We build machine tools and hire them out at a fixed monthly fee, so we operate the fleet and pay for every repair. We need an AC servo motor with a holding brake, a speed tacho and an incremental encoder for feed axes, some of them vertical. It bolts to gearboxes that splash oil at its flange, stands in coolant mist, and gets no moving air. Encoders fail most often. Our fitters must be able to change one on the machine without resetting the motor's pole timing.

| Need | Target or limit |
|---|---|
| Torque | 7 Nm at standstill, 21 Nm peak |
| Speed | 2,000 rpm |
| Drive | 300 V link, 9 A continuous, 25 A peak |
| Drive feedback | three pole signals; DC speed voltage, 3 V per 1,000 rpm |
| Control feedback | 2,500 lines, 5 V |
| Holding without power | at least 9 Nm; release at 24 V, 1 A at most |
| Shaft load | 800 N radial at mid-length of the shaft end, 200 N axial |
| Bearing life at that load and full speed | 20,000 h |
| Surroundings | still air to 40 °C; IP65 |
| Mounting | four 11 mm holes on a 165 mm circle; four M8 on 130 mm; pilot 110 j6, 3.5 mm high |
| Shaft end | 24 k6 × 50 mm, plain, M8 centre thread |
| Cable sockets | power 1 1/4-18 UNEF, 8 pins; two M23, 12 pins |
| Room behind flange face | 500 mm long, 155 mm wide; sockets up to 140 mm above the axis |
| Mass | 22 kg |
| Encoder change | 30 minutes |
| Volume | 2,000 a year |
| Manufacturing cost | €450 |

## Design

**What 7 Nm costs in length**

The drive gives me 300 V and 9 A, and there is no fan to rely on. Magnets come first, because they set both size and price. Neodymium could double the gap field and halve the active length. But the pocket is 500 mm long and the cost aim is tight, so I spend length instead of money and use ferrite.

I take six poles, a stack 135 mm long and a bore of 80 mm. Ferrite segments 7.5 mm thick, with about 0.4 T remanence, give 0.4 × 7.5/(7.5 + 1.1) × 35/40 = 0.305 T in the gap. The slot mouths take about 2 % of that, which leaves 0.30 T. Each phase has six coils of 28 turns, so 336 conductors. With two phases live, that makes 2 × 336 × 0.30 × 0.135 × 0.0397 = 1.08 Nm/A cold. Ferrite loses 0.2 % per kelvin, so 70 K of heating leaves 0.93 Nm/A. With about 0.1 Nm of drag from seal and bearings, I then need 7.6 A for 7 Nm and 22.7 A for 21 Nm.

The three windings hold 1.92 kg of copper, about 73 m of 1.12 mm wire per phase. Hot, that is some 3.7 Ω between two terminals. At 2,000 rpm and 7 Nm the motor asks for 0.93 × 209 + 7.6 × 3.7 = 222 V. At 21 Nm it asks for about 278 V, which leaves little for inductance and the drive's own drop. I note that for the test bench, but both drops must be worked out before release. Fewer turns would free voltage, yet only 2.3 A of peak current is in hand for them.

The same resistance means 7.6² × 3.7 = 214 W of copper loss, all leaving through the skin and the flange. This decides how the stator sits.

**Keeping the stator tight in hot aluminium**

An aluminium housing conducts well but outgrows the steel stack by 0.00137 mm per kelvin on 120 mm. My shrink of 0.1 mm is gone after 73 K, at 93 °C. A heavier shrink would strain the housing more when cold. So I keep 0.1 mm and add heat-conducting epoxy cured at 130 °C, when the gap is 0.05 mm. Below that temperature the joint closes on the glue. Torque hardly matters here: 21 Nm at 60 mm radius is 350 N over a whole cylinder. A key in the stack sets its angle.

I compare a cast housing with an extruded one. Over 271 mm, one degree of draft would cost 4.7 mm a side. An extrusion needs no draft, and its section brings cooling grooves, a channel for the brake leads, a keyway and the pilot holes for the M6 threads at no machining cost. It is 6063-T6, a 140 mm cross with hollowed corners, because the mounting bolts' heads sit there.

**The order along the shaft**

From the flange rearward I place seal, fixed bearing, brake, stator, floating bearing, tacho and encoder. The brake could go at the rear, where it would be easier to reach. At the front, its torque passes straight into the shield that bolts to the machine, and its field stays some 260 mm from the pole sensors. The price is that a brake change means taking the motor off, removing encoder, sensor board and tacho hub, and drawing the rotor. Since encoders fail most, they get the easy end.

The bearings stand 264 mm apart, and the load acts 49 mm ahead of the front one. That bearing carries 800 × 313/264 = 950 N, the rear one 150 N. A 6206 in front, with 200 N outward plus 150 N of spring preload, sees an equivalent load of about 1.23 kN. (19.5/1.23)³ million turns is some 33,000 h at 2,000 rpm. The 6204 behind is far more lightly loaded. It floats against a wave spring, because the housing also grows in length more than the shaft.

The shaft is C45. Bending at the root of the 24 mm end is 800 × 25/1,357 = 15 MPa; at the front bearing it is the same. Peak torque adds 8 MPa of shear in the end.

The brake is bought: permanent-magnet, 11 Nm, released by 24 V at 0.8 A. Shims set its 0.3 mm gap. It is for holding and emergencies, not for routine stopping.

**The rotor**

The rotor's field is steady, so its core needs no thin electrical steel. I stamp 54 sheets of 2.5 mm DC01, with pips between the magnets. A solid turned core would need those pips milled. Eighteen magnets lie in three rows, each row turned by a third of a slot pitch, to soften the cogging. Stainless end plates close the core without shorting the magnets, and can be drilled for balance.

At full speed each 51 g magnet pulls with 0.051 × 0.035 × 209² = 78 N. Glue carries that, and a 0.3 mm glass-epoxy sleeve stands behind the glue. The running gap is 0.6 mm.

**Two feedbacks, one of them replaceable**

The drive wants an analogue speed voltage. A brushed tacho gives it directly, but 20,000 h at full speed is 2.4 thousand million turns, and we pay for the brushes. I use a three-phase brushless tacho instead. Three Hall latches follow a small ferrite ring, whose poles are set to the rotor's, and are to steer two multiplexers that pick the right phases. The tacho's own magnet is bonded samarium cobalt: at 0.04 % per kelvin it loses about 3 % over 80 K, where ferrite would lose 16 %. That small ring is worth its price. Stator, screen and board share one carrier, which turns in slots to trim the timing.

A hollow-shaft encoder on the motor's tail would be shorter, but every change would mean work on the motor's own shaft. I choose a 58 mm encoder with its own bearings and a jaw coupling that plugs together. The fitter takes off the cap with three screws, pulls the plug, undoes four long screws and draws off the adapter with encoder and hub. The tacho carrier stays put, so the pole timing does too.

This needs good centring. The four spigots that matter are turned 0 to 0.025 mm under the nominal size of their H7 registers. I estimate 0.08 mm of offset when hot and loaded, against 0.13 mm allowed by the coupling.

**Casting, turning and sealing at 2,000 a year**

Both end shields are gravity die cast in A356: thick sections with threads and sealing faces, where pressure casting risks pores. Adapter, cap and elbow have thin walls and bosses, so pressure die casting in A380 earns its moulds. The ring between rear shield and adapter is plain enough to turn from tube.

O-rings seal the five body joints and flat gaskets the elbow and its socket. The shaft seal is FKM, for a hot lip in oil.

**Leads that plug themselves in**

Seven leads run from the power socket to one keyed plug, which enters through a window in the housing into a socket on the rear winding head. An eighth earths the housing. The brake's two leads run along the housing channel to a plug in a moulded guide. The brake's header finds that plug as the drive end goes in, after a spring pin has set the angle.

Assembly follows: wind and varnish the stator; drop the warm housing over it and cure; fit guide and pin; insert the drive end with rotor and brake; plug and screw the elbow; close the rear; fit and time the tacho; add encoder and cap. The elbow's two front screws lie under its overhang and take a bent key. I accept that for a low, forward-facing socket.

**Check against the brief**

- Torque: 7 and 21 Nm by calculation at 7.6 and 22.7 A, within the drive's limits. The peak has only 9 % in hand, on an assumed magnet temperature, so torque per ampere is to be measured hot. Heating at 7 Nm, and 21 Nm at full speed, to be tested.
- Speed: 2,000 rpm at 7 Nm needs 222 V; met by calculation.
- Drive feedback: three pole signals provided; speed voltage missed. Still to be worked out are how the latches steer the multiplexers, how the output is scaled to 3 V per 1,000 rpm, how the 15 V supply gives it either sign, up to 6 V each way, and where it all fits on the sensor board, which will cost more for it. The 3 V per 1,000 rpm is then to be tested.
- Encoder: 2,500 lines, 5 V; met. It is rated to 100 °C; its temperature and coupling offset are to be tested.
- Brake: release at 24 V and 0.8 A, under the 1 A limit; met. Its 11 Nm is nominal and falls with heat, so 9 Nm isn't shown yet: the maker must state the hot torque, and if it is lower, a larger brake is needed.
- Shaft load: met, at about 15 MPa nominal bending. Tripled for grooves and shoulders that is 45 MPa, against some 250 MPa that C45 endures in rotating bending.
- Bearing life: 33,000 h in fatigue; grease life at this heat to be tested. Under 20,000 h, the bearings need a grease for higher temperatures.
- Still air at 40 °C and IP65: to be tested. First I must work out how much of the 214 W the flange has to carry.
- Mounting: both hole patterns and the pilot's j6 met. Our lathe holds −0.010 mm at the lower limit, which would miss j6 by 0.001 mm. So the limit is −0.009, with every pilot gauged and any smaller one rejected; that costs gauging time and a few shields.
- Shaft end and sockets: 24 k6 × 50 mm, plain, with M8; 1 1/4-18 UNEF with 8 pins, two M23 with 12; met.
- Room: 453 mm long, 140 mm wide, 125 mm above the axis; met.
- Mass: 19.5 kg; met.
- Encoder change: pole timing is untouched; the 30 minutes are to be tested.
- Volume: the processes are chosen for 2,000 a year; that they keep this pace isn't shown until winding, machining and assembly times are worked out.
- Cost: not costed; parts and labour are still to be priced against the €450. Ferrite, the extruded housing and the stamped core serve it.

I have yet to put the speed circuit into the model that follows. It holds up release, because the drive can't regulate speed without it.

design.py (build123d, millimetres) builds the pieces and their assembly, and ends with product, the parts list, where each made piece names the folder of its shop programs. Its other words: bodies: what moves as one, the first standing still; joins: how the copies of a body hold; joints: a tree, each at 0 in the pose drawn; cables: drawn only; order: each copy with the way it comes from, and how far; show: about six seconds of the product at work; part_of: the larger machine; in_place: wound, tied or threaded where it sits; yearly: how many are made in a year; spec: the ratings, loads, sizes and flows of such a product; drives: what moves each axis; tolerances: datums, sizes and fits that matter, by piece. Part 1 of 3:

FILE: design.py
"""Brushless AC servo motor, 140 frame, 7 Nm, with holding brake, brushless tacho and incremental encoder.

Round pieces are built about their own z axis, which points to the rear of the motor, with y up.
Their sections are lists of corners: (diameter, z), with ("C", size) or ("R", size) added where the corner is broken.
"""
import functools
import math

from build123d import *


# ---- Stations, from the flange face rearward
frame = 140
axis_height = frame / 2
flange_t = 16
housing_len = 271
shield_len = 54
tacho_housing_len = 38
adapter_len = 38
cap_len = 36
shield_at = flange_t + housing_len
tacho_housing_at = shield_at + shield_len
adapter_at = tacho_housing_at + tacho_housing_len
cap_at = adapter_at + adapter_len

# ---- Shop sizes
PITCH = {2.5: 0.45, 3: 0.5, 4: 0.7, 5: 0.8, 6: 1, 8: 1.25}
CLEARANCE = {3: 3.4, 4: 4.5, 6: 6.6}
WASHER = {3: (3.2, 7, 0.5), 6: (6.4, 12, 1.6)}
BONDED_SEAL = {3: (3.6, 7.5, 1), 4: (4.6, 9, 1)}
SERRATED, serrated_t = {3: (3.2, 6), 4: (4.3, 8)}, 0.8  # DIN 6798, as tightened
lug_t, lug_reach, lug_barrel = 0.8, 6, 7
drill_point = 140
play, wide_play = 0.04, 0.09  # of a spigot in its register, under and over 60 across
register_play, spigot_limits = 0.01, (-0.025, 0)  # of the four spigots that centre the rotor and the encoder, in H7 registers
shaft_end_limits, bearing_seat_limits = (0.002, 0.015), (0.002, 0.011)  # k6 and k5
pilot_limits = (-0.009, 0.013)  # j6; the lathe holds -0.01, so every pilot is gauged
bond, sleeve_bond = 0.05, 0.1  # glue lines
plastic_grip = 0.05  # of plugs, inserts and contacts in their seats
gravity_stock, die_stock = 1.5, 0.6  # machining stock on gravity and pressure die castings
draft, core_draft, deep_draft = 1.2, 2, 0.8

flange_r = 10
pilot_d, pilot_h = 110, 3.5
bolt_circle, bolt_hole, bolt_seat_d, bolt_seat_depth = 165, 11, 21, 0.5  # the seats take ISO 7089 washers
inner_circle, inner_thread, inner_depth = 130, 8, 10
recess_d, recess_floor = 103.5, 7
chuck_pad_angles, chuck_pad_arc, chuck_pad_h = (90, 210, 330), 22, 0.8
seal_boss_d, seal_at = 58, 4.5
seal_d, seal_w = 52, 7
seal_lip_d, jig_depth = 48, 6
tie_circle, tie_thread, tie_depth = 141.5, 6, 15
front_tie_angles, rear_tie_angles = (60, 120, 240, 300), (30, 150, 210, 330)
tie_seat_d, tie_seat_depth = 13.5, 10
dowel_circle, dowel_angle, dowel_d, dowel_len, dowel_depth = 136, 340, 3, 18, 7  # clocks the shield before the brake's plug mates
dowel_hole, dowel_hole_depth = 3.3, dowel_len - dowel_depth + 0.5

# ---- Housing
arm_w, waist_d, waist_r = 92, 139, 8
groove_w, groove_depth, groove_pitch, groove_count, rib_w = 3.8, 4, 5.8, 3, 2
rib_r, groove_r = 0.5, 1
register_d, spigot_len = 126, 8
extruded_bore = 118
channel_w, channel_top = 6, 62.4  # above for the brake leads, below for the stator's key
port_d = 4.4  # of the screw channels as extruded
window, window_r = (19, 14), 3  # for the stator's plug
frame_earth, earth_seat_d, earth_seat_depth = (-5, -7.5), 10, 0.3  # from the middle of the elbow's foot
plate_w, plate_len, plate_t, plate_r, plate_hole = 40, 74, 0.5, 1, 2.4
plate_at, plate_shift, plate_pin_pitch = 66.5, 5, 69
pin_d, pin_ridge_d, pin_len, pin_hole_depth = 2, 2.08, 4, 4.5

# ---- Stator: 36 slots, six poles
# A bonded shrink fit. Its heat-conducting epoxy cures at 130 C and fills the 0.05 by which the housing has then outgrown the stack, so the joint stays shut when hot
stator_d, stator_bore, stator_grip = 120, 80, 0.1
stack_at, stack_len, sheet_t = 103, 135, 0.5
stack_end = stack_at + stack_len
slots, poles = 36, 6
slot_pitch = 360 / slots
slot_in, slot_out, slot_in_w, slot_out_w, slot_mouth, slot_corner = 41, 54, 3.7, 6, 2.4, 1
seam_angles, seam_d = (30, 150, 210, 330), 3
stator_key_w, stator_key_top = channel_w - 0.2, 61.6
liner_t, liner_cuff, wedge_t, wedge_lap = 0.25, 2, 0.35, 3
head_len, head_bore, head_d, head_overhang = 27, 98, 113, 4.4
tiers = {"V": (6, 12.7), "U": (13.1, 19.8), "W": (20.2, head_len)}  # where each phase crosses the winding head
riser_in, riser_out, riser_in_w, riser_out_w, knee_drop = 41.7, 48, 6.8, 7.8, 0.3  # a coil's side, between slot and tier
riser_r = (riser_in + riser_out) / 2
barrier_bore, barrier_t = 97, 0.25
phase_angles = {"U": 70, "V": 90, "W": 110}
# From each phase's first coil: the starts lie 240 electrical degrees apart, and each end an odd number of poles from its start
start_turns, star_turns = {"U": 0, "V": 60, "W": 120}, {"U": 180, "V": 240, "W": 180}
stop_w, stop_chamfer, stop_relief_d, stop_relief_len = 6, 0.5, 120.3, 30  # the relief lets one boring bar finish the seat, and fills with epoxy
seat_overrun = 3
switch_size, switch_turn = (12, 6, 3.5), -60  # one on each phase, clear of its leads
stator_socket, stator_socket_r, stator_plug, stator_plug_in = (17.4, 12.4, 11.5), 50, (15, 10, 24.5), 8
stator_socket_at = stack_end + head_len + stator_socket[1] / 2
phase_ways = {phase: (x, -2.5) for phase, x in zip("UVW", (-5, 0, 5))}
switch_ways, brake_ways = [(-5.25, 2.7), (-1.75, 2.7)], [(1.75, 2.7), (5.25, 2.7)]

# ---- Rotor
running_gap, bandage_t = 0.6, 0.3
bandage_d = stator_bore - 2 * running_gap
magnet_d = bandage_d - 2 * (bandage_t + sleeve_bond)
core_d, core_bore, core_grip, core_sheet_t = 63, 34, 0.05, 2.5
core_hole_circle, core_hole_d = 48.5, 6.5
magnet_arc, magnets_in_row = 50, 3
magnet_len, skew = stack_len / magnets_in_row, slot_pitch / magnets_in_row
pip_w, pip_h = 5.3, 1.5
end_plate_t = 4
core_key_w, core_key_depth = 6, 2.5
core_end = stack_end + end_plate_t
core_seat_end = core_end + 5

# ---- Bearings (bore, outside, width) and their rings (bore, outside, thickness, groove width)
front_bearing, rear_bearing = (30, 62, 16), (20, 47, 14)
front_circlip, rear_circlip, core_circlip = (28.6, 37, 1.5, 1.6), (19, 25, 1.2, 1.3), (32.3, 41, 1.5, 1.6)  # DIN 471
bearing_grip = 0.01
front_bearing_at = 16
front_bearing_end = front_bearing_at + front_bearing[2]
rear_bearing_at = shield_at - 6
rear_bearing_end = rear_bearing_at + rear_bearing[2]
wave_spring_h, wave_count = 2, 4
retainer_d, retainer_bore, retainer_t = 80, 56, 3
retainer_circle, retainer_angles, retainer_depth, retainer_nip = 70, (30, 150, 270), 10, 0.2
front_hub_d, front_web = 81, 14

# ---- Brake
brake_at, brake_pilot_d, brake_d, brake_flange_d, brake_flange_t, brake_body_len = 40, 82, 84, 108, 5, 26
brake_circle, brake_thread, brake_depth, brake_post_w = 96, 5, 10, 13
brake_gap, brake_end, hub_bore = 0.3, 75, 32
brake_shim = 0.5  # picked from 0.1 to 1 to set the gap
brake_body_at = brake_at + brake_shim
key_w, key_h, key_len, key_depth, key_at = 10, 6, 25, 3.7, 58  # DIN 6885-3
diagonals = (45, 135, 225, 315)
brake_header, brake_header_top, brake_funnel = (12, 10), 55.5, 1.2  # width, length
brake_plug, brake_plug_r, brake_plug_at = (7.4, 5.5, 12.3), 50.5, 48.7
guide_w, guide_len, guide_wall, guide_top, guide_tongue = 11, 40, 1.5, 62.7, 5.5
guide_low, guide_high, guide_ramp = brake_plug_r - brake_plug[1] / 2 - sleeve_bond - guide_wall, 58.7, (31, 23)  # the underside of its floor
guide_at = stack_at - stop_w

# ---- Rear shield
shield_plate_t, shield_corner_r, collar_d, collar_end = 7, 1.5, 138, 17
drum_d, well_d, well_register_d, well_register_len = 125.5, 114, 116, 6
rear_seat_t = 6.5
pad_w, pad_top, pad_end, pad_face, socket_at = 27, 65.3, 50.5, 64, 36
socket_lean = 22.5
tacho_socket_angle, blank_pad_angle = 90 - socket_lean, 90 + socket_lean
rear_hub_d, rear_web, rear_shaft_hole = 60, 9, 30
well_floor, well_seat, well_seat_d, well_pilot_d, well_pilot_len = 16, 17, 89, 66, 2
post_circle, post_d, post_depth = 103, 11, 12

# ---- Tacho and pole sensor
carrier_at = shield_at + well_seat
carrier_d, carrier_len, carrier_flange_t, carrier_bore = 74, 22, 3, 57
timing_circle, timing_angles, timing_swing = 82, (90, 210, 330), 10
tacho_d, tacho_bore, tacho_sheets, tacho_stack_from = 62, 32, 20, 6
tacho_slots, tacho_slot_r, tacho_slot_d, tacho_mouth = 3 * poles, 18.8, 4, 0.8  # one slot for each pole and phase
tacho_tab_d, tacho_tab_at = 5, (0, 30.5)  # keys each sheet to the carrier, with a tooth under each Hall switch
tacho_len = tacho_sheets * sheet_t
tacho_stack_at = carrier_at + tacho_stack_from
tacho_liner_t, tacho_cuff, tacho_head_bore, tacho_head_d, tacho_head_len = 0.2, 1.5, 33.6, 49, 3
tacho_magnet, pole_magnet = (24, 31, 8), (18, 25, 5)
tacho_hub_at, tacho_hub_len, tacho_hub_bore = carrier_at + 2, 33, 12
tacho_magnet_from, pole_magnet_from = 5, 27
tacho_key, tacho_key_at, tacho_key_depth, tacho_keyway_top = (4, 4, 12), tacho_hub_at + 8, 2.5, 7.8  # DIN 6885-1
nut_at = tacho_hub_at + tacho_hub_len
screen_t, spacer_h, board_t = 1, 3, 1.6
screen_at = carrier_at + carrier_len
board_at = screen_at + screen_t + spacer_h
board_d, board_bore, board_circle, board_angles, board_hole, board_depth = 75, 27, 68, (30, 150, 270), 3.2, 8
tacho_lead_r, tacho_lead_angle, tacho_lead_hole = 23, 30, 4
hall_r, hall_angles, hall_pitch = 15.4, (230, 270, 310), 1.27
header_pitch, pin_hole = 2, 0.75  # JST PH
signal_header, tacho_header = (7, (-6, 27), 0), (4, (27, -6), 90)  # ways, place, turn

# ---- Tacho housing, encoder adapter, encoder and cap
band_d, band_len, tacho_housing_front_d, tacho_housing_rear_d = 124, 4, 122.6, 121
tacho_housing_bore, adapter_register_d, small_spigot_len = 109, 112, 5
pry_angles, pry_d, pry_depth, pry_reach = (240, 300), 10, 1.5, 2.3  # notches for a screwdriver at both joints, underneath
pry_circles = [d + pry_d - 2 * pry_reach for d in (band_d, tacho_housing_rear_d)]
adapter_flange_d, adapter_flange_t, adapter_d, adapter_bore = 120, 5, 92, 84.6
rib_count, rib_tip_d, rib_end, rib_t = 12, 108, 35, 3
encoder_seat, encoder_d, encoder_pilot_d, encoder_len, encoder_shaft_d = 5.5, 58, 50, 38, 6  # 58 synchro flange
encoder_at = adapter_at + encoder_seat
encoder_ways, encoder_plug_r, encoder_plug_angle = 8, 14, -37.5
clamp_circle, clamp_angles, clamp_h, synchro_flange_t = 66.4, (-7.5, 112.5, 232.5), 5.5, 3
coupling_at, coupling_d, coupling_len, coupling_hub = nut_at + 12, 20, 26, 8
jaw_bore, jaw_arc, jaw_gap = 10, 50, 1
pinch_offset, pinch_seat = 6.8, 2.2  # the coupling's screws
cap_turn = socket_lean
cap_circle, cap_angles, cap_depth = 77, (30, 150, 270), 9
cap_flange_d, cap_flange_t, cap_d, cap_wall, cap_root_r = 91, 5, 61, 3, 2.5
cap_boss_w, cap_boss_top, cap_boss_face, cap_socket_at = 25, 35.8, 35, 20.5
cap_dents, cap_dent_depth = ([(10.5, 37.5), (16.5, 17), (32, 12)], [(14.5, -17), (35, -9), (33, -21), (13.5, -24.5)]), 0.8
cap_pilot_d, cap_pilot_len, cap_ring_d = 70, 2.5, 87.5

# ---- Power elbow: x across, y rearward, z up from its foot
elbow_at = 266
elbow_w, elbow_r, elbow_holes, elbow_depth, foot_depth = 40, 4, 31, 7.5, 6.5
foot_t, elbow_top, elbow_axis = 7, 51, 33.5
elbow_front, elbow_flange_t = -31, 9.5
elbow_body_w, elbow_spine_w, elbow_back, elbow_side_back, elbow_side_front, elbow_notch = 37, 23, 15, 8, -12.5, 29.5
elbow_spine_front, elbow_flute_r = -15.5, 3
opening_w, elbow_wall, elbow_boss_d, foot_pocket, mouth_pocket = 33, 2.5, 6.6, 3.5, 7.6
insert_room_d = 21
gasket_t, gasket_gap, gasket_hole = 1, 0.8, 3.2
elbow_base = frame + gasket_gap

# ---- Sockets
power_shell_d, power_len, socket_plate_t, power_plate = 31.75, 18.5, 2.5, 38  # 1 1/4-18 UNEF coupling thread; the flange is not that of MIL-DTL-5015
power_tail, signal_tail = 6, 9  # how far the contacts reach inward
power_nose_d, power_nose = 19.8, 11  # the insert shrouds the power contacts' crimps
power_pins = [(0, 0)] + [(7.2 * math.sin(k * math.tau / 7), 7.2 * math.cos(k * math.tau / 7)) for k in range(7)]
signal_d, signal_len, signal_plate, signal_holes, signal_neck = 23, 20, 26, 19.8, 20  # M23 x 1 coupling thread
signal_depth, lock_ring_h = 5.5, 5.5
signal_pins = [(r * math.sin(k * math.tau / n), r * math.cos(k * math.tau / n)) for n, r in ((9, 5.8), (3, 2.1)) for k in range(n)]

# ---- Shaft
shaft_end_d, shaft_end_len = 24, 50
centre_thread, centre_depth, centre_d, tail_centre_d = 8, 19, 12, 3
collar_shaft_d, stub_d, stub_end = 39, 8, coupling_at + coupling_hub
nut_thread, nut_pitch, nut_thread_end = 10, 1, coupling_at

# ---- O-ring grooves: cord -> (width, depth)
RING_GROOVE = {2: (2.65, 1.55), 1.5: (2, 1.15)}
big_groove_at, small_groove_at = 3.7, 2.2  # middle of the groove, from the shoulder
big_lead_in, small_lead_in, lead_in_flare = 2, 1.2, 2 * math.tan(math.radians(20))  # ISO 3601-2

# ---- Machined contours
spigot_d, tacho_spigot_d, adapter_spigot_d = (d - register_play for d in (register_d, well_register_d, adapter_register_d))
shaft_front = [(shaft_end_d + bearing_grip, -shaft_end_len, "C", 1), (shaft_end_d + bearing_grip, 0, "R", 0.8),
               (front_bearing[0] - play, 0, "C", 1), (front_bearing[0] - play, front_bearing_at - 1),
               (front_bearing[0] + bearing_grip, front_bearing_at - 1), (front_bearing[0] + bearing_grip, front_bearing_end + 1),
               (hub_bore - play / 2, front_bearing_end + 1, "C", 0.4), (hub_bore - play / 2, brake_end), (collar_shaft_d, brake_end, "C", 0.5)]
shaft_rear = [(collar_shaft_d, stack_at - end_plate_t, "C", 0.5), (core_bore + core_grip, stack_at - end_plate_t),
              (core_bore + core_grip, core_seat_end, "C", 1), (26, core_seat_end, "R", 1),
              (26, rear_bearing_at, "C", 0.5), (rear_bearing[0] + bearing_grip, rear_bearing_at),
              (rear_bearing[0] + bearing_grip, rear_bearing_end + 4, "C", 0.5), (17, rear_bearing_end + 4),
              (17, tacho_hub_at, "C", 0.3), (tacho_hub_bore - play / 2, tacho_hub_at), (tacho_hub_bore - play / 2, nut_at - 3, "C", 0.5),
              (nut_thread, nut_at - 3), (nut_thread, nut_thread_end, "C", 0.6), (stub_d - play / 2, nut_thread_end), (stub_d - play / 2, stub_end, "C", 0.5)]
shaft_grooves = [(front_circlip[0], front_bearing_at - front_circlip[3], front_circlip[3]), (rear_circlip[0], rear_bearing_end, rear_circlip[3]),
                 (nut_thread - 1.5, nut_at - 3, 2), (core_circlip[0], core_end, core_circlip[3])]  # floor, from, width
flange_face = [(pilot_d, 0), (pilot_d, -pilot_h, "C", 0.5), (recess_d - 6, -pilot_h)]
seal_seat = [(seal_boss_d + 2, seal_at), (seal_d, seal_at, "C", 0.7), (seal_d, seal_at + seal_w), (seal_lip_d - 4, seal_at + seal_w)]
front_spigot = [(spigot_d, flange_t), (spigot_d, flange_t + spigot_len, "C", 1), (111, flange_t + spigot_len)]
front_seat = [(brake_pilot_d, brake_at, "C", 0.5), (brake_pilot_d, front_bearing_end - retainer_nip), (front_bearing[1], front_bearing_end - retainer_nip, "C", 0.7),
              (front_bearing[1], front_bearing_at), (seal_lip_d, front_bearing_at, "C", 0.5), (seal_lip_d, seal_at + seal_w - 1)]
stop_at = stack_at - flange_t
front_chamber = [(register_d + big_lead_in * lead_in_flare, 0), (register_d, big_lead_in), (register_d, stop_at - stop_w), (extruded_bore, stop_at - stop_w)]
seat_end = stop_at + stack_len + seat_overrun
rear_chamber = [(register_d + big_lead_in * lead_in_flare, housing_len), (register_d, housing_len - big_lead_in), (register_d, seat_end),
                (stator_d, seat_end, "C", 1), (stator_d, stop_at + stop_relief_len - 1)]
rear_spigot = [(spigot_d, 0), (spigot_d, -spigot_len, "C", 1), (rear_hub_d - 16, -spigot_len)]
rear_seat = [(rear_bearing[1] + 0.02, -spigot_len, "C", 1), (rear_bearing[1] + 0.02, rear_bearing_end + wave_spring_h - shield_at),
             (rear_shaft_hole, rear_bearing_end + wave_spring_h - shield_at, "C", 0.5), (rear_shaft_hole, well_seat)]
well_register = [(well_register_d + small_lead_in * lead_in_flare, shield_len), (well_register_d, shield_len - small_lead_in),
                 (well_register_d, shield_len - well_register_len), (post_circle - post_d - 2, shield_len - well_register_len)]
well_pilot = [(well_seat_d + 1, well_seat), (well_pilot_d, well_seat, "C", 0.3), (well_pilot_d, well_seat - well_pilot_len), (rear_shaft_hole - 4, well_seat - well_pilot_len)]
tacho_housing_outside = [(tacho_spigot_d, -small_spigot_len, "C", 0.6), (tacho_spigot_d, 0), (band_d, 0, "C", 0.4), (band_d, band_len),
                         (tacho_housing_front_d, band_len + 0.7), (tacho_housing_rear_d, tacho_housing_len, "C", 0.5)]
tacho_housing_inside = [(adapter_register_d + small_lead_in * lead_in_flare, tacho_housing_len), (adapter_register_d, tacho_housing_len - small_lead_in),
                        (adapter_register_d, tacho_housing_len - small_spigot_len - 0.5),
                        (tacho_housing_bore, tacho_housing_len - small_spigot_len - 0.5), (tacho_housing_bore, -small_spigot_len, "C", 0.3)]
adapter_spigot = [(adapter_spigot_d, 0), (adapter_spigot_d, -small_spigot_len, "C", 0.6), (90, -small_spigot_len)]
cap_spigot = [(cap_pilot_d - wide_play, 0), (cap_pilot_d - wide_play, -cap_pilot_len, "C", 0.4), (60, -cap_pilot_len)]
carrier_outside = [(well_pilot_d - wide_play, 0.3 - well_pilot_len, "C", 0.4), (well_pilot_d - wide_play, 0), (well_seat_d, 0, "C", 0.3),
                   (well_seat_d, carrier_flange_t, "C", 0.3), (carrier_d, carrier_flange_t), (carrier_d, carrier_len, "C", 0.3)]
carrier_inside = [(tacho_d, carrier_len, "C", 0.4), (tacho_d, tacho_stack_from), (carrier_bore, tacho_stack_from), (carrier_bore, 0.3 - well_pilot_len)]
tacho_hub_outside = [(27, 0, "C", 0.3), (27, tacho_magnet_from), (tacho_magnet[0] - 2 * bond, tacho_magnet_from),
                     (tacho_magnet[0] - 2 * bond, tacho_magnet_from + tacho_magnet[2] + 1, "C", 0.5), (21, tacho_magnet_from + tacho_magnet[2] + 1),
                     (21, pole_magnet_from), (pole_magnet[0] - 2 * bond, pole_magnet_from), (pole_magnet[0] - 2 * bond, tacho_hub_len, "C", 0.4)]
tacho_hub_inside = [(tacho_hub_bore, tacho_hub_len, "C", 0.3), (tacho_hub_bore, 0, "C", 0.5)]
end_plate_outside = [(magnet_d, 0), (magnet_d, end_plate_t, "C", 0.5)]
end_plate_inside = [(core_bore, end_plate_t, "C", 0.6), (core_bore, 0, "C", 0.6)]


# ---- Helpers
def lean(angle):
    return math.tan(math.radians(angle))


def on_circle(diameter, angles):
    return [(diameter / 2 * math.cos(math.radians(a)), diameter / 2 * math.sin(math.radians(a))) for a in angles]


def on_square(pitch):
    return [(x * pitch / 2, y * pitch / 2) for x, y in ((1, 1), (-1, 1), (-1, -1), (1, -1))]


def turns(angles):
    return [Rot(0, 0, a) for a in angles]


def level(z, facing=1):
    """A face square to the axis at z; holes go in against the way it faces."""
    return Plane((0, 0, z), x_dir=(1, 0, 0), z_dir=(0, 0, facing))


def radial(angle, r, z):
    """A face that looks outward at that angle, with its y along the axis."""
    return Plane(Rot(0, 0, angle) * Plane((r, 0, z), x_dir=(0, 1, 0), z_dir=(1, 0, 0)).location)


def half_section(corners):
    with BuildSketch() as section:
        Polygon(*[(c[0] / 2, c[1]) for c in corners], align=None)
        for d, z, kind, size in (c for c in corners if len(c) == 4):
            corner = section.vertices().sort_by_distance((d / 2, z, 0))[0]
            (chamfer if kind == "C" else fillet)(corner, size)
    return Plane.XZ * section.sketch


def band(inner, outer, z0, z1):
    return half_section([(inner, z0), (outer, z0), (outer, z1), (inner, z1)])


def ring_groove(diameter, middle, cord):
    width, depth = RING_GROOVE[cord]
    return band(diameter - 2 * depth, diameter + 1, middle - width / 2, middle + width / 2)


def drill_depth(thread, depth):
    return depth + 2 * PITCH[thread]


def blind_hole(diameter, depth):
    with BuildPart() as hole:
        revolve(half_section([(0, 0), (diameter, 0), (diameter, -depth), (0, -depth - diameter / 2 / lean(drill_point / 2))]), Axis.Z)
    return hole.part


def tapped_hole(thread, depth):
    with BuildPart() as hole:
        add(blind_hole(thread - PITCH[thread], drill_depth(thread, depth)))
        Cylinder(thread / 2, depth, align=(Align.CENTER, Align.CENTER, Align.MAX))
    return hole.part


def circles(diameter, places):
    with BuildSketch() as sketch:
        with Locations(places):
            Circle(diameter / 2)
    return sketch.sketch


def frame_outline():
    """The cross of housing and rear shield, with its corners hollowed for the fixing bolts."""
    with BuildSketch() as outline:
        Rectangle(frame, arm_w)
        Rectangle(arm_w, frame)
        Circle(waist_d / 2)
        fillet([v for v in outline.vertices() if max(abs(v.X), abs(v.Y)) < frame / 2 - 1], waist_r)
    return outline.sketch


# ---- Front shield
@functools.cache
def front_shield_casting():
    s = gravity_stock
    with BuildPart() as casting:
        with BuildSketch(level(flange_t + s)):
            RectangleRounded(frame, frame, flange_r)
        extrude(amount=-flange_t - 2 * s, taper=draft)
        Cylinder(spigot_d / 2, 4 * flange_t, mode=Mode.SUBTRACT)
        revolve(half_section([
            (seal_lip_d, seal_at - s), (seal_boss_d - 1, seal_at - s), (seal_boss_d + 1, recess_floor, "R", 1.5), (recess_d - 3, recess_floor, "R", 3),
            (recess_d + 0.5, -pilot_h - s), (pilot_d + 2 * s, -pilot_h - s), (pilot_d + 2 * s + 0.4, -s), (spigot_d + 2 * s + 0.6, -s),
            (spigot_d + 2 * s + 0.6, flange_t + s), (spigot_d + 2 * s, flange_t + spigot_len + s), (113.5, flange_t + spigot_len + s),
            (112.5, front_web, "R", 3), (front_hub_d + 1, front_web, "R", 3), (front_hub_d - 0.5, front_bearing_end + s),
            (front_bearing[1] - 2 * s, front_bearing_end + s), (front_bearing[1] - 2 * s - 1, front_bearing_at + s),
            (seal_lip_d - 2 * s, front_bearing_at + s)]), Axis.Z)
        pad_d = recess_d - 2 * chuck_pad_h  # pads in the wall of the recess
        pad = half_section([(pad_d - 12, recess_floor + 1), (pad_d - 12, recess_floor), (pad_d - 3, recess_floor, "R", 3), (pad_d - 1, 0), (recess_d + 2, -2), (recess_d + 2, recess_floor + 1)])
        for angle in chuck_pad_angles:
            revolve(Rot(0, 0, angle - chuck_pad_arc / 2) * pad, Axis.Z, chuck_pad_arc)
        with BuildSketch(level(front_web - 1)):  # posts for the brake
            with PolarLocations(brake_circle / 2 - 3, 4, diagonals[0]):
                SlotCenterToCenter(6, brake_post_w + 2)
        extrude(amount=brake_at + s - front_web + 1, taper=core_draft)
        with BuildSketch(level(front_web - 1)):  # webs that tie them to the spigot
            with PolarLocations(brake_circle / 2 + 5, 4, diagonals[0]):
                Rectangle(12, brake_post_w + 1)
        extrude(amount=flange_t + spigot_len - front_web, taper=core_draft)
    return casting.part


def make_front_shield():
    with BuildPart() as shield:
        add(front_shield_casting())
        revolve(half_section([(2 * frame, -10), (2 * frame, 0), *flange_face, (recess_d - 6, -10)]), Axis.Z, mode=Mode.SUBTRACT)
        revolve(half_section([(seal_boss_d + 2, 0), *seal_seat, (seal_lip_d - 4, 0)]), Axis.Z, mode=Mode.SUBTRACT)
        revolve(half_section([(2 * frame, 30), (2 * frame, flange_t), *front_spigot, (111, 30)]), Axis.Z, mode=Mode.SUBTRACT)
        revolve(half_section([(0, 50), (111, 50), (111, brake_at), *front_seat, (0, front_seat[-1][1])]), Axis.Z, mode=Mode.SUBTRACT)
        revolve(ring_groove(spigot_d, flange_t + big_groove_at, 2), Axis.Z, mode=Mode.SUBTRACT)
        ties = on_circle(tie_circle, front_tie_angles + rear_tie_angles)
        extrude(circles(bolt_hole, on_circle(bolt_circle, diagonals)), flange_t, mode=Mode.SUBTRACT)
        extrude(level(flange_t) * circles(bolt_seat_d, on_circle(bolt_circle, diagonals)), -bolt_seat_depth, mode=Mode.SUBTRACT)
        extrude(circles(CLEARANCE[tie_thread], ties), flange_t, mode=Mode.SUBTRACT)
        extrude(circles(tie_seat_d, ties), tie_seat_depth, mode=Mode.SUBTRACT)
        for face, depth in ((level(recess_floor, -1), jig_depth), (level(front_bearing_end - retainer_nip), retainer_depth)):  # blind from both sides, to keep oil out
            with Locations(face), Locations(on_circle(retainer_circle, [a * face.z_dir.Z for a in retainer_angles])):
                add(tapped_hole(4, depth), mode=Mode.SUBTRACT)
        with Locations(level(0, -1)), Locations(on_circle(inner_circle, diagonals)):
            add(tapped_hole(inner_thread, inner_depth), mode=Mode.SUBTRACT)
        with Locations(level(brake_at)), Locations(on_circle(brake_circle, diagonals)):
            add(tapped_hole(brake_thread, brake_depth), mode=Mode.SUBTRACT)
        with Locations(level(flange_t)), Locations(on_circle(dowel_circle, [dowel_angle])):
            add(blind_hole(dowel_hole, dowel_hole_depth), mode=Mode.SUBTRACT)
    return shield.part


def make_retainer():
    with BuildPart() as retainer:
        with BuildSketch():
            Circle(retainer_d / 2)
            Circle(retainer_bore / 2, mode=Mode.SUBTRACT)
            with Locations(on_circle(retainer_circle, retainer_angles)):
                Circle(CLEARANCE[4] / 2, mode=Mode.SUBTRACT)
        extrude(amount=retainer_t)
    return retainer.part


# ---- Housing
@functools.cache
def housing_profile():
    offsets = [side * (arm_w / 2 - rib_w - groove_w / 2 - k * groove_pitch) for side in (1, -1) for k in range(groove_count)]
    with BuildSketch() as profile:
        add(frame_outline())
        with PolarLocations(frame / 2, 4), Locations([(0, y) for y in offsets]):
            RectangleRounded(2 * groove_depth, groove_w, groove_r, mode=Mode.SUBTRACT)
        fillet([v for v in profile.vertices() if max(abs(v.X), abs(v.Y)) > frame / 2 - 0.01], rib_r)
        Circle(extruded_bore / 2, mode=Mode.SUBTRACT)
        with GridLocations(0, 2 * (channel_top - channel_w), 1, 2):
            RectangleRounded(channel_w, 2 * channel_w, groove_r, mode=Mode.SUBTRACT)
        with Locations(on_circle(tie_circle, front_tie_angles + rear_tie_angles)):  # screw channels
            Circle(port_d / 2, mode=Mode.SUBTRACT)
    return profile.sketch


def make_housing():
    with BuildPart() as housing:
        extrude(housing_profile(), housing_len)
        revolve(half_section([(0, -1), (frame, -1), (frame, 0), *front_chamber, (0, front_chamber[-1][1])]), Axis.Z, mode=Mode.SUBTRACT)
        revolve(half_section([(0, housing_len + 1), (frame, housing_len + 1), (frame, housing_len), *rear_chamber, (0, rear_chamber[-1][1])]), Axis.Z, mode=Mode.SUBTRACT)
        revolve(half_section([(0, stop_at - 2 * stop_chamfer), (extruded_bore - 2 * stop_chamfer, stop_at - 2 * stop_chamfer), (extruded_bore + 2 * stop_chamfer, stop_at),
                              (stop_relief_d, stop_at), (stop_relief_d, stop_at + stop_relief_len), (0, stop_at + stop_relief_len)]), Axis.Z, mode=Mode.SUBTRACT)
        for end, angles in ((level(0, -1), front_tie_angles), (level(housing_len), rear_tie_angles)):
            with Locations(end), Locations(on_circle(tie_circle, angles)):
                add(tapped_hole(tie_thread, tie_depth), mode=Mode.SUBTRACT)
        with Locations(level(0, -1)), Locations(on_circle(dowel_circle, [-dowel_angle])):
            add(blind_hole(dowel_d, dowel_depth), mode=Mode.SUBTRACT)
        with BuildSketch(radial(90, frame / 2, stator_socket_at - flange_t)):
            RectangleRounded(*window, window_r)
        extrude(amount=-12, mode=Mode.SUBTRACT)
        with Locations(radial(90, frame / 2, elbow_at - flange_t)):
            with Locations(frame_earth):  # its seat is left bare
                CounterBoreHole(2, earth_seat_d / 2, earth_seat_depth, 12)
            with Locations(on_square(elbow_holes)):
                add(tapped_hole(3, foot_depth), mode=Mode.SUBTRACT)
        with Locations(radial(90, frame / 2, plate_at - flange_t)), Locations((-plate_shift, 0)), GridLocations(0, plate_pin_pitch, 1, 2):
            add(blind_hole(pin_d, pin_hole_depth), mode=Mode.SUBTRACT)
    return housing.part


def over_guide_floor(inset):
    """All that lies above the underside of the lead guide's floor, or by inset higher."""
    with BuildPart() as above:
        with BuildSketch(Plane.ZY) as side:
            bends = [(-guide_ramp[0], guide_low), (-guide_ramp[1], guide_high)]
            Polygon((-2 * guide_len, guide_low), *bends, (guide_len, guide_high), (guide_len, frame), (-2 * guide_len, frame), align=None)
            fillet([side.vertices().sort_by_distance((*bend, 0))[0] for bend in bends], 2 * guide_wall)
            offset(amount=-inset)
        extrude(amount=guide_w, both=True)
    return above.part


guide_rim = Plane((0, guide_top, -guide_len / 2), x_dir=(1, 0, 0), z_dir=(0, -1, 0))


def guide_room():
    with BuildPart() as room:
        with BuildSketch(guide_rim):
            Rectangle(guide_w - 2 * guide_wall, 2 * guide_len)
        extrude(amount=guide_top - guide_low, taper=deep_draft)
        add(over_guide_floor(guide_wall), mode=Mode.INTERSECT)
    return room.part


def make_lead_guide():
    """Holds the brake's plug, and covers its leads from there to the housing's channel. It stands on the stator's stop, with its tongue in the channel."""
    with BuildPart() as guide:
        with BuildSketch(guide_rim):
            Rectangle(guide_w, guide_len)
        extrude(amount=guide_top - guide_low + 1, taper=deep_draft)
        add(over_guide_floor(0), mode=Mode.INTERSECT)
        with Locations((0, guide_high, -1)):
            Box(channel_w - 0.3, guide_wall, guide_tongue + 1, align=(Align.CENTER, Align.MIN, Align.MIN))
        add(guide_room(), mode=Mode.SUBTRACT)
    return guide.part


def make_rating_plate():
    with BuildPart() as plate:
        with BuildSketch():
            RectangleRounded(plate_w, plate_len, plate_r)
            with GridLocations(0, plate_pin_pitch, 1, 2):
                Circle(plate_hole / 2, mode=Mode.SUBTRACT)
        extrude(amount=plate_t)
    return plate.part


# ---- Stator
def slot_shape(inset, start=slot_in):
    """One slot along x, smaller by inset all round, from the radius start outward."""
    flare = (slot_out_w - slot_in_w) / 2 / (slot_out - slot_in)
    near, far = slot_in_w / 2 + flare * (start + inset - slot_in) - inset, slot_out_w / 2 - flare * inset - inset
    with BuildSketch() as slot:
        Polygon((start + inset, -near), (slot_out - inset, -far), (slot_out - inset, far), (start + inset, near), align=None)
        chamfer(slot.vertices().group_by(Axis.X)[-1], slot_corner - inset * (2 - math.sqrt(2)))
    return slot.sketch


def slot_punch():
    with BuildSketch() as punch:
        add(slot_shape(0))
        with Locations((stator_bore / 2, 0)):
            Rectangle(4, slot_mouth)
    return punch.sketch


def stator_blank():
    """The key clocks the stack, and with it the socket on its winding, in the housing."""
    with BuildSketch() as blank:
        Circle((stator_d + stator_grip) / 2)
        with Locations((0, stator_key_w - stator_key_top)):
            RectangleRounded(stator_key_w, 2 * stator_key_w, groove_r)
    return blank.sketch


def make_stator_sheet():
    with BuildPart() as sheet:
        with BuildSketch():
            add(stator_blank())
            Circle(stator_bore / 2, mode=Mode.SUBTRACT)
            with PolarLocations(0, slots, slot_pitch / 2):
                add(slot_punch(), mode=Mode.SUBTRACT)
            with Locations(on_circle(stator_d + 1, seam_angles)):  # notches that align the stack and take its weld seams
                Circle(seam_d / 2, mode=Mode.SUBTRACT)
        extrude(amount=sheet_t)
    return sheet.part


def make_slot_liner():
    with BuildPart() as liner:
        with BuildSketch():
            add(slot_shape(0.02))
            add(slot_shape(0.02 + liner_t, slot_in - 1), mode=Mode.SUBTRACT)
        extrude(amount=stack_len / 2 + liner_cuff, both=True)
    return liner.part


def wedge_shape(inset, lap):
    """The inside of the liner from the slot's mouth up to lap, smaller by inset at the mouth and on both sides."""
    with BuildSketch() as shape:
        add(slot_shape(liner_t + 0.04 + inset, slot_in - liner_t - 0.02))
        Rectangle(2 * (slot_in + lap), 2 * slot_out_w, mode=Mode.INTERSECT)
    return shape.sketch


def make_slot_wedge():
    """A cap whose legs are tucked inside those of the liner."""
    with BuildPart() as wedge:
        with BuildSketch():
            add(wedge_shape(0, wedge_lap))
            add(wedge_shape(wedge_t, wedge_lap + 1), mode=Mode.SUBTRACT)
        extrude(amount=stack_len / 2 + liner_cuff, both=True)
    return wedge.part


def make_winding(phase):
    """Six coils in series, wound left and right in turn, each 28 turns across five slots."""
    # The laced and taped heads are drawn as three tiers, each of which passes outside the risers of the others
    low, high = (stack_len / 2 + h for h in tiers[phase])
    cuff, neck = stack_len / 2 + liner_cuff + 0.1, stack_len / 2 + tiers["V"][0] - knee_drop
    span, in_slot = 5 * slot_pitch, slot_shape(liner_t + bond)
    with BuildSketch() as riser:
        Polygon((riser_in, -riser_in_w / 2), (riser_out, -riser_out_w / 2), (riser_out, riser_out_w / 2), (riser_in, riser_in_w / 2), align=None)
        chamfer(riser.vertices().group_by(Axis.X)[-1], 0.5)
    with BuildPart() as side:
        with BuildSketch():
            add(in_slot)
            add(wedge_shape(0, wedge_lap + bond), mode=Mode.SUBTRACT)
            add(wedge_shape(wedge_t + 0.02, wedge_lap + 1))
        extrude(amount=cuff)
        loft([level(cuff) * in_slot, level(neck) * riser.sketch], ruled=True)
        extrude(level(neck) * riser.sketch, high - knee_drop - neck)
        with Locations((riser_out, 0, (low + high) / 2)):  # the knee, from the riser out into the tier
            Box(8, riser_in_w, high - low - 2 * knee_drop)
    with BuildPart() as coil:
        with PolarLocations(0, 2, slot_pitch / 2, 2 * span):
            add(side.part)
        crossing = half_section([(head_bore, low, "R", 1.5), (head_d, low, "R", 1.5), (head_d, high, "R", 1.5), (head_bore, high, "R", 1.5)])
        revolve(Rot(0, 0, slot_pitch / 2 - head_overhang) * crossing, Axis.Z, span + 2 * head_overhang)
        mirror(about=Plane.XY)
    with BuildPart() as winding:
        with PolarLocations(0, poles):
            add(coil.part)
        link = band(head_d - 4.6, head_d - 2, high - 3.5, high - 2)  # the wire from coil to coil
        revolve(Rot(0, 0, slot_pitch) * link, Axis.Z, 360 - 2 * slot_pitch)
    return winding.part


def make_phase_barrier():
    with BuildPart() as barrier:
        with BuildSketch():
            Circle(head_d / 2)
            Circle(barrier_bore / 2, mode=Mode.SUBTRACT)
        extrude(amount=barrier_t)
    return barrier.part


def make_thermal_switch():
    with BuildPart() as switch:
        with BuildSketch():
            RectangleRounded(switch_size[1], switch_size[0], 2)
        extrude(amount=switch_size[2])
    return switch.part


# ---- Rotor
key_seat, tacho_key_seat = radial(90, hub_bore / 2 - key_depth, key_at), radial(90, tacho_hub_bore / 2 - tacho_key_depth, tacho_key_at)


def make_shaft():
    with BuildPart() as shaft:
        revolve(half_section([(0, -shaft_end_len), *shaft_front, *shaft_rear, (0, stub_end)]), Axis.Z)
        for floor, start, width in shaft_grooves:
            revolve(band(floor, collar_shaft_d, start, start + width), Axis.Z, mode=Mode.SUBTRACT)
        with Locations(level(-shaft_end_len, -1)):  # DIN 332 centre hole
            add(tapped_hole(centre_thread, centre_depth), mode=Mode.SUBTRACT)
            Cone(0, centre_d / 2, centre_d / 2 / lean(30), align=(Align.CENTER, Align.CENTER, Align.MAX), mode=Mode.SUBTRACT)
        with Locations(level(stub_end)):
            Cone(0, tail_centre_d / 2, tail_centre_d / 2 / lean(30), align=(Align.CENTER, Align.CENTER, Align.MAX), mode=Mode.SUBTRACT)
        for seat, (width, height, length) in ((key_seat, (key_w, key_h, key_len)), (tacho_key_seat, tacho_key)):
            with BuildSketch(seat):
                SlotOverall(length, width, rotation=90)
            extrude(amount=height, mode=Mode.SUBTRACT)
        with BuildSketch(radial(90, core_bore / 2 - core_key_depth, 0)):  # runs out at the rear, where the sheets go on
            SlotCenterPoint((0, (stack_at + core_seat_end) / 2 + 1), (0, stack_at), core_key_w)
        extrude(amount=2 * core_key_depth, mode=Mode.SUBTRACT)
    return shaft.part


def core_punch():
    """The bore, with the tab that keys each sheet to the shaft."""
    with BuildSketch() as punch:
        Circle(core_bore / 2)
        with Locations((0, core_bore / 2)):
            Rectangle(core_key_w - 0.2, 2 * (core_key_depth - 0.3), mode=Mode.SUBTRACT)
    return punch.sketch


def core_blank(turn):
    """The rim, with a pip between each two magnets."""
    with BuildSketch() as blank:
        Circle(core_d / 2)
        with PolarLocations(core_d / 2, poles, 180 / poles + turn):
            RectangleRounded(2 * pip_h, pip_w, 0.8)
    return blank.sketch


def make_rotor_sheet(turn=0):
    with BuildPart() as sheet:
        with BuildSketch():
            add(core_blank(turn))
            add(core_punch(), mode=Mode.SUBTRACT)
            with PolarLocations(core_hole_circle / 2, poles):
                Circle(core_hole_d / 2, mode=Mode.SUBTRACT)
        extrude(amount=core_sheet_t)
    return sheet.part


def make_skew_sheet():
    """Lies under the rear magnets, and turned over under the front ones."""
    return make_rotor_sheet(skew)


def make_end_plate():
    with BuildPart() as plate:
        revolve(half_section(end_plate_outside + end_plate_inside), Axis.Z)
    return plate.part


def make_magnet():
    with BuildPart() as magnet:
        revolve(Rot(0, 0, -magnet_arc / 2) * band(core_d + 2 * bond, magnet_d, bond, magnet_len - bond), Axis.Z, magnet_arc)
    return magnet.part


def make_ring(bore, outside, length, edge=0.0):
    """Any plain bought ring: washer, spacer, sleeve, ring magnet."""
    broken = ("C", edge) if edge else ()
    with BuildPart() as ring:
        revolve(half_section([(bore, 0, *broken), (outside, 0), (outside, length), (bore, length, *broken)]), Axis.Z)
    return ring.part


# ---- Rear shield
@functools.cache
def rear_shield_casting():
    s = gravity_stock
    drum_end_d = drum_d - 2 * (shield_len + s - collar_end) * lean(draft)
    with BuildPart() as casting:
        with BuildSketch(level(-s)) as plate:
            add(frame_outline())
            fillet([v for v in plate.vertices() if max(abs(v.X), abs(v.Y)) > frame / 2 - 0.01], shield_corner_r)
        extrude(amount=shield_plate_t + s, taper=draft)
        fillet(casting.edges().group_by(Axis.Z)[-1], 1)
        Cylinder(spigot_d / 2, 4 * shield_plate_t, mode=Mode.SUBTRACT)
        revolve(half_section([
            (rear_shaft_hole - 2 * s, rear_web - 0.5), (rear_bearing[1] - 2 * s - 1, rear_web - 0.5), (rear_bearing[1] - 2 * s, -spigot_len - s),
            (rear_hub_d, -spigot_len - s), (rear_hub_d + 1.5, rear_web, "R", 3), (112, rear_web, "R", 3), (113.5, -spigot_len - s),
            (spigot_d + 2 * s, -spigot_len - s), (spigot_d + 2 * s + 0.6, -s), (collar_d + 0.4, -s), (collar_d - 0.5, collar_end, "R", 1),
            (drum_d, collar_end, "R", 1.5), (drum_end_d, shield_len + s), (well_d, shield_len + s), (well_d - 2.5, well_floor, "R", 3),
            (well_seat_d + 0.5, well_floor), (well_seat_d, well_seat + s), (rear_shaft_hole - 2 * s + 0.8, well_seat + s)]), Axis.Z)
        with BuildSketch(level(collar_end - 2)):  # one pad takes the signal socket, the other stays blank
            with Locations(turns((tacho_socket_angle, blank_pad_angle))), Locations((pad_top - 3.5, 0)):
                Rectangle(7, pad_w + 1)
        extrude(amount=pad_end - collar_end + 2, taper=draft)
        with BuildSketch(level(well_floor - 1)):  # posts for the through screws
            with PolarLocations(post_circle / 2 + 1.5, 4, diagonals[0]):
                SlotCenterToCenter(3, post_d + 1)
        extrude(amount=shield_len - well_register_len + s - well_floor + 1, taper=draft)
    return casting.part


def make_rear_shield():
    with BuildPart() as shield:
        add(rear_shield_casting())
        revolve(half_section([(2 * frame, -15), (2 * frame, 0), *rear_spigot[:2], *rear_seat, (0, well_seat), (0, -15)]), Axis.Z, mode=Mode.SUBTRACT)
        revolve(half_section([(frame, 60), (frame, shield_len), *well_register, (well_register[-1][0], 60)]), Axis.Z, mode=Mode.SUBTRACT)
        revolve(half_section([(well_pilot[0][0], 25), *well_pilot, (well_pilot[-1][0], 25)]), Axis.Z, mode=Mode.SUBTRACT)
        revolve(ring_groove(spigot_d, -big_groove_at, 2), Axis.Z, mode=Mode.SUBTRACT)
        extrude(circles(CLEARANCE[tie_thread], on_circle(tie_circle, rear_tie_angles)), collar_end, mode=Mode.SUBTRACT)
        extrude(level(rear_seat_t) * circles(tie_seat_d, on_circle(tie_circle, rear_tie_angles)), collar_end, mode=Mode.SUBTRACT)
        extrude(circles(3, on_circle(timing_circle, timing_angles)), well_seat, mode=Mode.SUBTRACT)
        with Locations(level(shield_len - well_register_len)), Locations(on_circle(post_circle, diagonals)):
            add(tapped_hole(4, post_depth), mode=Mode.SUBTRACT)
        with Locations(radial(tacho_socket_angle, pad_face, socket_at)):
            Box(pad_w + 6, 32, 4, align=(Align.CENTER, Align.CENTER, Align.MIN), mode=Mode.SUBTRACT)
            Hole(signal_neck / 2, 11)
            with Locations(on_square(signal_holes)):
                add(tapped_hole(2.5, signal_depth), mode=Mode.SUBTRACT)
    return shield.part


# ---- Tacho and pole sensor
def make_tacho_carrier():
    with BuildPart() as carrier:
        revolve(half_section(carrier_outside + carrier_inside), Axis.Z)
        with BuildSketch():  # the slots let the carrier turn, to time the pole signals
            for angle in timing_angles:
                SlotArc(Edge.make_circle(timing_circle / 2, start_angle=angle - timing_swing, end_angle=angle + timing_swing), CLEARANCE[3])
        extrude(amount=carrier_flange_t, mode=Mode.SUBTRACT)
        extrude(level(tacho_stack_from) * circles(tacho_tab_d, [tacho_tab_at]), carrier_len, mode=Mode.SUBTRACT)
        with Locations(level(carrier_len)), Locations(on_circle(board_circle, board_angles)):
            add(tapped_hole(3, board_depth), mode=Mode.SUBTRACT)
    return carrier.part


def tacho_slot_punch():
    """One slot along x."""
    with BuildSketch() as slot:
        with Locations((tacho_slot_r, 0)):
            Circle(tacho_slot_d / 2)
        with Locations((tacho_bore / 2, 0)):
            Rectangle(3, tacho_mouth)
    return slot.sketch


def tacho_blank():
    with BuildSketch() as blank:
        Circle(tacho_d / 2 - bond)
        with Locations(tacho_tab_at):
            Circle(tacho_tab_d / 2 - bond)
    return blank.sketch


def make_tacho_sheet():
    with BuildPart() as sheet:
        with BuildSketch():
            add(tacho_blank())
            Circle(tacho_bore / 2, mode=Mode.SUBTRACT)
            with PolarLocations(0, tacho_slots):
                add(tacho_slot_punch(), mode=Mode.SUBTRACT)
        extrude(amount=sheet_t)
    return sheet.part


def make_tacho_liner():
    # A roll of paper whose edges lap behind the slot's mouth, drawn closed
    return make_ring(tacho_slot_d - 2 * tacho_liner_t - 0.04, tacho_slot_d - 0.04, tacho_len + 2 * tacho_cuff)


def make_tacho_winding():
    """Nine coils in three phases. Each spans a whole pole, so that the flats of their voltages overlap; the heads are laced into rings."""
    low = tacho_len / 2 + tacho_cuff + 0.1
    high = low + tacho_head_len
    with BuildPart() as winding:
        with BuildSketch():
            with PolarLocations(tacho_slot_r, tacho_slots):
                Circle(tacho_slot_d / 2 - tacho_liner_t - bond)
        extrude(amount=low + 1)
        revolve(half_section([(tacho_head_bore, low), (tacho_head_d, low, "R", 0.8), (tacho_head_d, high, "R", 0.8), (tacho_head_bore, high, "R", 0.8)]), Axis.Z)
        mirror(about=Plane.XY)
    return winding.part


def make_tacho_hub():
    with BuildPart() as hub:
        revolve(half_section(tacho_hub_outside + tacho_hub_inside), Axis.Z)
        Box(tacho_keyway_top, tacho_key[0], tacho_hub_len, align=(Align.MIN, Align.CENTER, Align.MIN), mode=Mode.SUBTRACT)
    return hub.part


def sensor_disc(diameter, hole):
    """The outline that screen and board share."""
    with BuildSketch() as disc:
        Circle(diameter / 2)
        Circle(board_bore / 2, mode=Mode.SUBTRACT)
        with Locations(on_circle(board_circle, board_angles)):
            Circle(hole / 2, mode=Mode.SUBTRACT)
        with Locations(on_circle(2 * tacho_lead_r, [tacho_lead_angle])):
            Circle(tacho_lead_hole / 2, mode=Mode.SUBTRACT)
    return disc.sketch


def make_screen():
    with BuildPart() as screen:
        extrude(sensor_disc(board_d, CLEARANCE[3]), screen_t)
    return screen.part


def header_place(header):
    return Pos(*header[1]) * Rot(0, 0, header[2])


def hall_place(angle):
    return Rot(0, 0, angle) * Pos(hall_r, 0) * Rot(0, 0, 90)

def make_board():
    with BuildPart() as board:
        with BuildSketch():
            add(sensor_disc(board_d, board_hole))
            for header in (signal_header, tacho_header):
                with Locations(header_place(header)), GridLocations(header_pitch, 0, header[0], 1):
                    Circle(pin_hole / 2, mode=Mode.SUBTRACT)
            with Locations([hall_place(a) for a in hall_angles]), GridLocations(hall_pitch, 0, 3, 1):
                Circle(pin_hole / 2, mode=Mode.SUBTRACT)
        extrude(amount=board_t)
    return board.part


# ---- Tacho housing, encoder adapter and cap
def make_tacho_housing():
    with BuildPart() as housing:
        revolve(half_section(tacho_housing_outside + tacho_housing_inside), Axis.Z)
        revolve(ring_groove(tacho_spigot_d, -small_groove_at, 1.5), Axis.Z, mode=Mode.SUBTRACT)
        for z, circle in zip((0, tacho_housing_len - pry_depth), pry_circles):
            extrude(level(z) * circles(pry_d, on_circle(circle, pry_angles)), pry_depth, mode=Mode.SUBTRACT)
    return housing.part


@functools.cache
def adapter_casting():
    s = die_stock
    end = adapter_len + s
    with BuildPart() as casting:
        revolve(half_section([
            (encoder_pilot_d - 2 * s, 1.5), (103.4, 1.5, "R", 1), (104.4, -small_spigot_len - s), (adapter_register_d + 2 * s, -small_spigot_len - s),
            (adapter_register_d + 2 * s + 0.3, -s), (adapter_flange_d + 0.3, -s), (adapter_flange_d, adapter_flange_t, "R", 0.8),
            (adapter_d, adapter_flange_t, "R", 1), (adapter_d - 2 * (end - adapter_flange_t) * lean(draft), end),
            (adapter_bore + 2 * (end - adapter_flange_t) * lean(deep_draft), end), (adapter_bore, adapter_flange_t, "R", 1),
            (encoder_d + 4.5, adapter_flange_t), (encoder_d + 4, encoder_seat + s), (encoder_pilot_d - 2 * s + 0.6, encoder_seat + s)]), Axis.Z)
        with BuildPart(mode=Mode.PRIVATE) as rib:
            with BuildSketch(level(adapter_flange_t - 0.5)):
                with Locations((adapter_d / 2 + 4, 0)):
                    Rectangle(14, rib_t)
            extrude(amount=rib_end - adapter_flange_t + 2, taper=draft)
            revolve(half_section([(adapter_d - 4, 0), (rib_tip_d, 0), (rib_tip_d, adapter_flange_t + 0.5), (adapter_d - 4, rib_end + 4)]), Axis.Z, mode=Mode.INTERSECT)
        with PolarLocations(0, rib_count):
            add(rib.part)
        with BuildSketch(level(adapter_flange_t - 1)):  # bosses for the cap
            with Locations(turns([a + cap_turn for a in cap_angles])), Locations((cap_circle / 2 + 0.7, 0)):
                RectangleRounded(11, 7, 2)
        extrude(amount=end - adapter_flange_t + 1, taper=deep_draft)
        extrude(level(adapter_flange_t - 1) * circles(9.5, on_circle(clamp_circle, clamp_angles)), encoder_seat + s - adapter_flange_t + 1, taper=10)
        extrude(level(2) * circles(10, on_circle(post_circle, diagonals)), -2 - small_spigot_len - s, taper=4)
    return casting.part


def make_adapter():
    with BuildPart() as adapter:
        add(adapter_casting())
        revolve(half_section([(frame, -10), (frame, 0), *adapter_spigot, (90, -10)]), Axis.Z, mode=Mode.SUBTRACT)
        revolve(ring_groove(adapter_spigot_d, -small_groove_at, 1.5), Axis.Z, mode=Mode.SUBTRACT)
        revolve(half_section([(0, 50), (frame, 50), (frame, adapter_len), (cap_pilot_d, adapter_len, "C", 0.3),
                              (cap_pilot_d, adapter_len - cap_pilot_len - 0.5), (0, adapter_len - cap_pilot_len - 0.5)]), Axis.Z, mode=Mode.SUBTRACT)
        revolve(half_section([(0, 0), (encoder_pilot_d, 0), (encoder_pilot_d, encoder_seat, "C", 0.4), (encoder_d + 5, encoder_seat),
                              (encoder_d + 5, 8), (0, 8)]), Axis.Z, mode=Mode.SUBTRACT)
        extrude(level(encoder_seat) * circles(10, on_circle(clamp_circle, clamp_angles)), 2, mode=Mode.SUBTRACT)
        extrude(circles(3, on_circle(clamp_circle, clamp_angles)), encoder_seat, mode=Mode.SUBTRACT)
        extrude(circles(CLEARANCE[4], on_circle(post_circle, diagonals)), 6, both=True, mode=Mode.SUBTRACT)
        with Locations(level(adapter_len)), Locations(on_circle(cap_circle, [a + cap_turn for a in cap_angles])):
            add(tapped_hole(3, cap_depth), mode=Mode.SUBTRACT)
    return adapter.part


def teardrop(diameter, top, width):
    """A circle drawn out toward +y into the flat of the socket's boss."""
    r, reach = diameter / 2, math.hypot(width / 2, top)
    angle = math.atan2(top, width / 2) - math.acos(r / reach)
    x, y = r * math.cos(angle), r * math.sin(angle)
    with BuildSketch() as shape:
        with BuildLine():
            Polyline((x, y), (width / 2, top), (-width / 2, top), (-x, y))
            ThreePointArc((-x, y), (0, -r), (x, y))
        make_face()
        fillet(shape.vertices().group_by(Axis.Y)[-1], 2)
    return shape.sketch


def cap_room():
    with BuildPart() as room:
        extrude(teardrop(cap_d - 2 * cap_wall + 0.6, cap_boss_face - 4.8, cap_boss_w - 3), cap_len - cap_wall, taper=core_draft)
    return room.part


@functools.cache
def cap_casting():
    s = die_stock
    with BuildPart() as casting:
        revolve(half_section([(0, 1.5), (cap_pilot_d - 6, 1.5, "R", 0.8), (cap_pilot_d - 5.2, -cap_pilot_len - s), (cap_pilot_d + 2 * s, -cap_pilot_len - s),
                              (cap_pilot_d + 2 * s + 0.2, -s), (cap_flange_d + 0.3, -s), (cap_flange_d, cap_flange_t, "R", 0.8), (0, cap_flange_t)]), Axis.Z)
        extrude(level(cap_flange_t) * teardrop(cap_d, cap_boss_top + 0.5, cap_boss_w), cap_len - cap_flange_t, taper=draft)
        fillet([e for e in casting.edges().filter_by_position(Axis.Z, cap_flange_t - 0.01, cap_flange_t + 0.01) if not e.is_closed], cap_root_r)
        fillet(casting.edges().group_by(Axis.Z)[-1], 0.6)
        for dent in cap_dents:  # shallow steps in the end face
            with BuildSketch(level(cap_len - cap_dent_depth)):
                Polygon(*dent, align=None)
            extrude(amount=2, taper=-10, mode=Mode.SUBTRACT)
        add(cap_room(), mode=Mode.SUBTRACT)
    return casting.part


def make_cap():
    width, depth = RING_GROOVE[1.5]
    with BuildPart() as cap:
        add(cap_casting())
        revolve(half_section([(frame, -10), (frame, 0), *cap_spigot, (60, -10)]), Axis.Z, mode=Mode.SUBTRACT)
        revolve(band(cap_ring_d - width, cap_ring_d + width, 0, depth), Axis.Z, mode=Mode.SUBTRACT)
        extrude(circles(CLEARANCE[3], on_circle(cap_circle, cap_angles)), cap_flange_t, mode=Mode.SUBTRACT)
        with Locations(radial(90, cap_boss_face, cap_socket_at)):
            Cylinder(12.5, 3, align=(Align.CENTER, Align.CENTER, Align.MIN), mode=Mode.SUBTRACT)
            Hole(signal_neck / 2, 9)
    return cap.part


# ---- Power elbow
def elbow_layer(corners, width, edge):
    """A side outline (y, z), drawn out to both sides of the parting plane, with its outer edges rounded."""
    with BuildPart() as layer:
        with BuildSketch(Plane.YZ) as side:
            Polygon(*corners, align=None)
            fillet(side.vertices(), edge + 0.6)
        extrude(amount=width / 2, taper=draft)
        fillet(layer.edges().group_by(Axis.X)[-1], edge)
        mirror(about=Plane.YZ)
    return layer.part


def elbow_plate(plane, thickness):
    """A square flange behind plane, whose x is the elbow's: its flanks lean away from the parting."""
    half, fall = elbow_w / 2, elbow_w / 2 * lean(draft)
    with BuildPart() as plate:
        with BuildSketch(plane) as face:
            Polygon((0, -half - fall), (half, -half), (half, half), (0, half + fall), (-half, half), (-half, -half), align=None)
            fillet([v for v in face.vertices() if abs(v.X) > 1], elbow_r)
        extrude(amount=-thickness)
        with BuildSketch(Plane(plane.origin, x_dir=plane.x_dir, z_dir=plane.y_dir)):
            Polygon((0, 0), (half + 1, fall), (half + 1, thickness - fall), (0, thickness), (-half - 1, thickness - fall), (-half - 1, fall), align=None)
        extrude(amount=elbow_w, both=True, mode=Mode.INTERSECT)
    return plate.part


elbow_foot = level(0, -1)
elbow_mouth = Plane((0, elbow_front, elbow_axis), x_dir=(1, 0, 0), z_dir=(0, -1, 0))


def elbow_flutes():
    """The blends that make a flute of each rear corner, above its screw."""
    x, r = elbow_spine_w / 2, elbow_flute_r
    y = elbow_side_back - (x + r) * lean(draft)
    with BuildPart() as flutes:
        with BuildSketch(level(foot_t - 1)):
            with Locations((x - 1, y - 1)):
                Rectangle(r + 1, r + 1, align=(Align.MIN, Align.MIN))
            with Locations((x + r, y + r)):
                Circle(r, mode=Mode.SUBTRACT)
        extrude(amount=elbow_top - foot_t)
        with BuildSketch(Plane.XZ):  # their tops fall away from the parting
            Polygon((0, 0), (x + r, 0), (x + r, elbow_top - 3.2), (0, elbow_top - 2.4), align=None)
        extrude(amount=elbow_w, both=True, mode=Mode.INTERSECT)
        mirror(about=Plane.YZ)
    return flutes.part


@functools.cache
def elbow_block():
    s, neck = die_stock + 0.4, elbow_front + 4
    with BuildPart() as block:
        add(elbow_plate(elbow_foot.offset(s), foot_t + s + 0.3))
        add(elbow_plate(elbow_mouth.offset(s), elbow_flange_t + s + 0.3))
        add(elbow_layer([(elbow_side_front, 2), (elbow_side_back, 2), (elbow_side_back, elbow_top), (neck, elbow_top), (neck, elbow_notch),
                         (elbow_side_front, elbow_notch)], elbow_body_w, 1.5))
        add(elbow_layer([(elbow_spine_front, 1.5), (elbow_back, 1.5), (elbow_back, elbow_top - 0.2), (neck + 1, elbow_top - 0.2), (neck + 1, 17),
                         (elbow_spine_front, 17)], elbow_spine_w, 2))
        add(elbow_flutes())
    return block.part


def elbow_pocket(width, low, high):
    """A room's section, less the bosses of the four screws."""
    with BuildSketch() as pocket:
        with Locations((0, (low + high) / 2)):
            RectangleRounded(width, high - low, 2)
        add(circles(elbow_boss_d, on_square(elbow_holes)), mode=Mode.SUBTRACT)
    return pocket.sketch


@functools.cache
def elbow_cores():
    """What the two slides form: the shaft up from the foot, and the room behind the socket."""
    s, wide, narrow, roof = die_stock + 0.4, elbow_body_w - 2 * elbow_wall, elbow_spine_w - 2 * elbow_wall, elbow_top - elbow_axis - elbow_wall
    foot, mouth = level(-s), elbow_mouth.offset(s)
    with BuildPart() as shaft:
        extrude(foot * elbow_opening(), foot_pocket + s, taper=2 * core_draft)
        for width, front, back in ((wide, elbow_side_front, elbow_side_back), (narrow, elbow_spine_front, elbow_back)):
            extrude(foot * elbow_pocket(width, front + elbow_wall, back - elbow_wall), elbow_axis + s + 0.5, taper=draft)
        extrude(foot * circles(3, on_square(elbow_holes)), foot_t, taper=core_draft)
    with BuildPart() as room:
        extrude(mouth * elbow_pocket(opening_w, -opening_w / 2, roof + 0.5), -mouth_pocket - s, taper=core_draft)
        for width, low, end in ((wide, -1.5, elbow_side_back - elbow_wall), (narrow, -1.2, elbow_back - elbow_wall), (narrow + 0.4, -14, elbow_side_front + 6)):
            extrude(mouth * elbow_pocket(width, low, roof), elbow_front - s - end, taper=draft)
        extrude(mouth * circles(insert_room_d, [(0, 0)]), elbow_front - s - elbow_side_front - 6, taper=draft)
        extrude(mouth * circles(2.4, on_square(elbow_holes)), -elbow_depth - s, taper=core_draft)
    return shaft.part, room.part


def make_elbow():
    with BuildPart() as elbow:
        add(elbow_block())
        add(elbow_cores(), mode=Mode.SUBTRACT)
        split(bisect_by=elbow_foot, keep=Keep.BOTTOM)
        split(bisect_by=elbow_mouth, keep=Keep.BOTTOM)
        extrude(circles(CLEARANCE[3], on_square(elbow_holes)), foot_t + 1, mode=Mode.SUBTRACT)
        with Locations(elbow_mouth), Locations(on_square(elbow_holes)):
            add(tapped_hole(3, elbow_depth), mode=Mode.SUBTRACT)
    return elbow.part


def elbow_opening():
    return elbow_pocket(opening_w, -opening_w / 2, opening_w / 2)
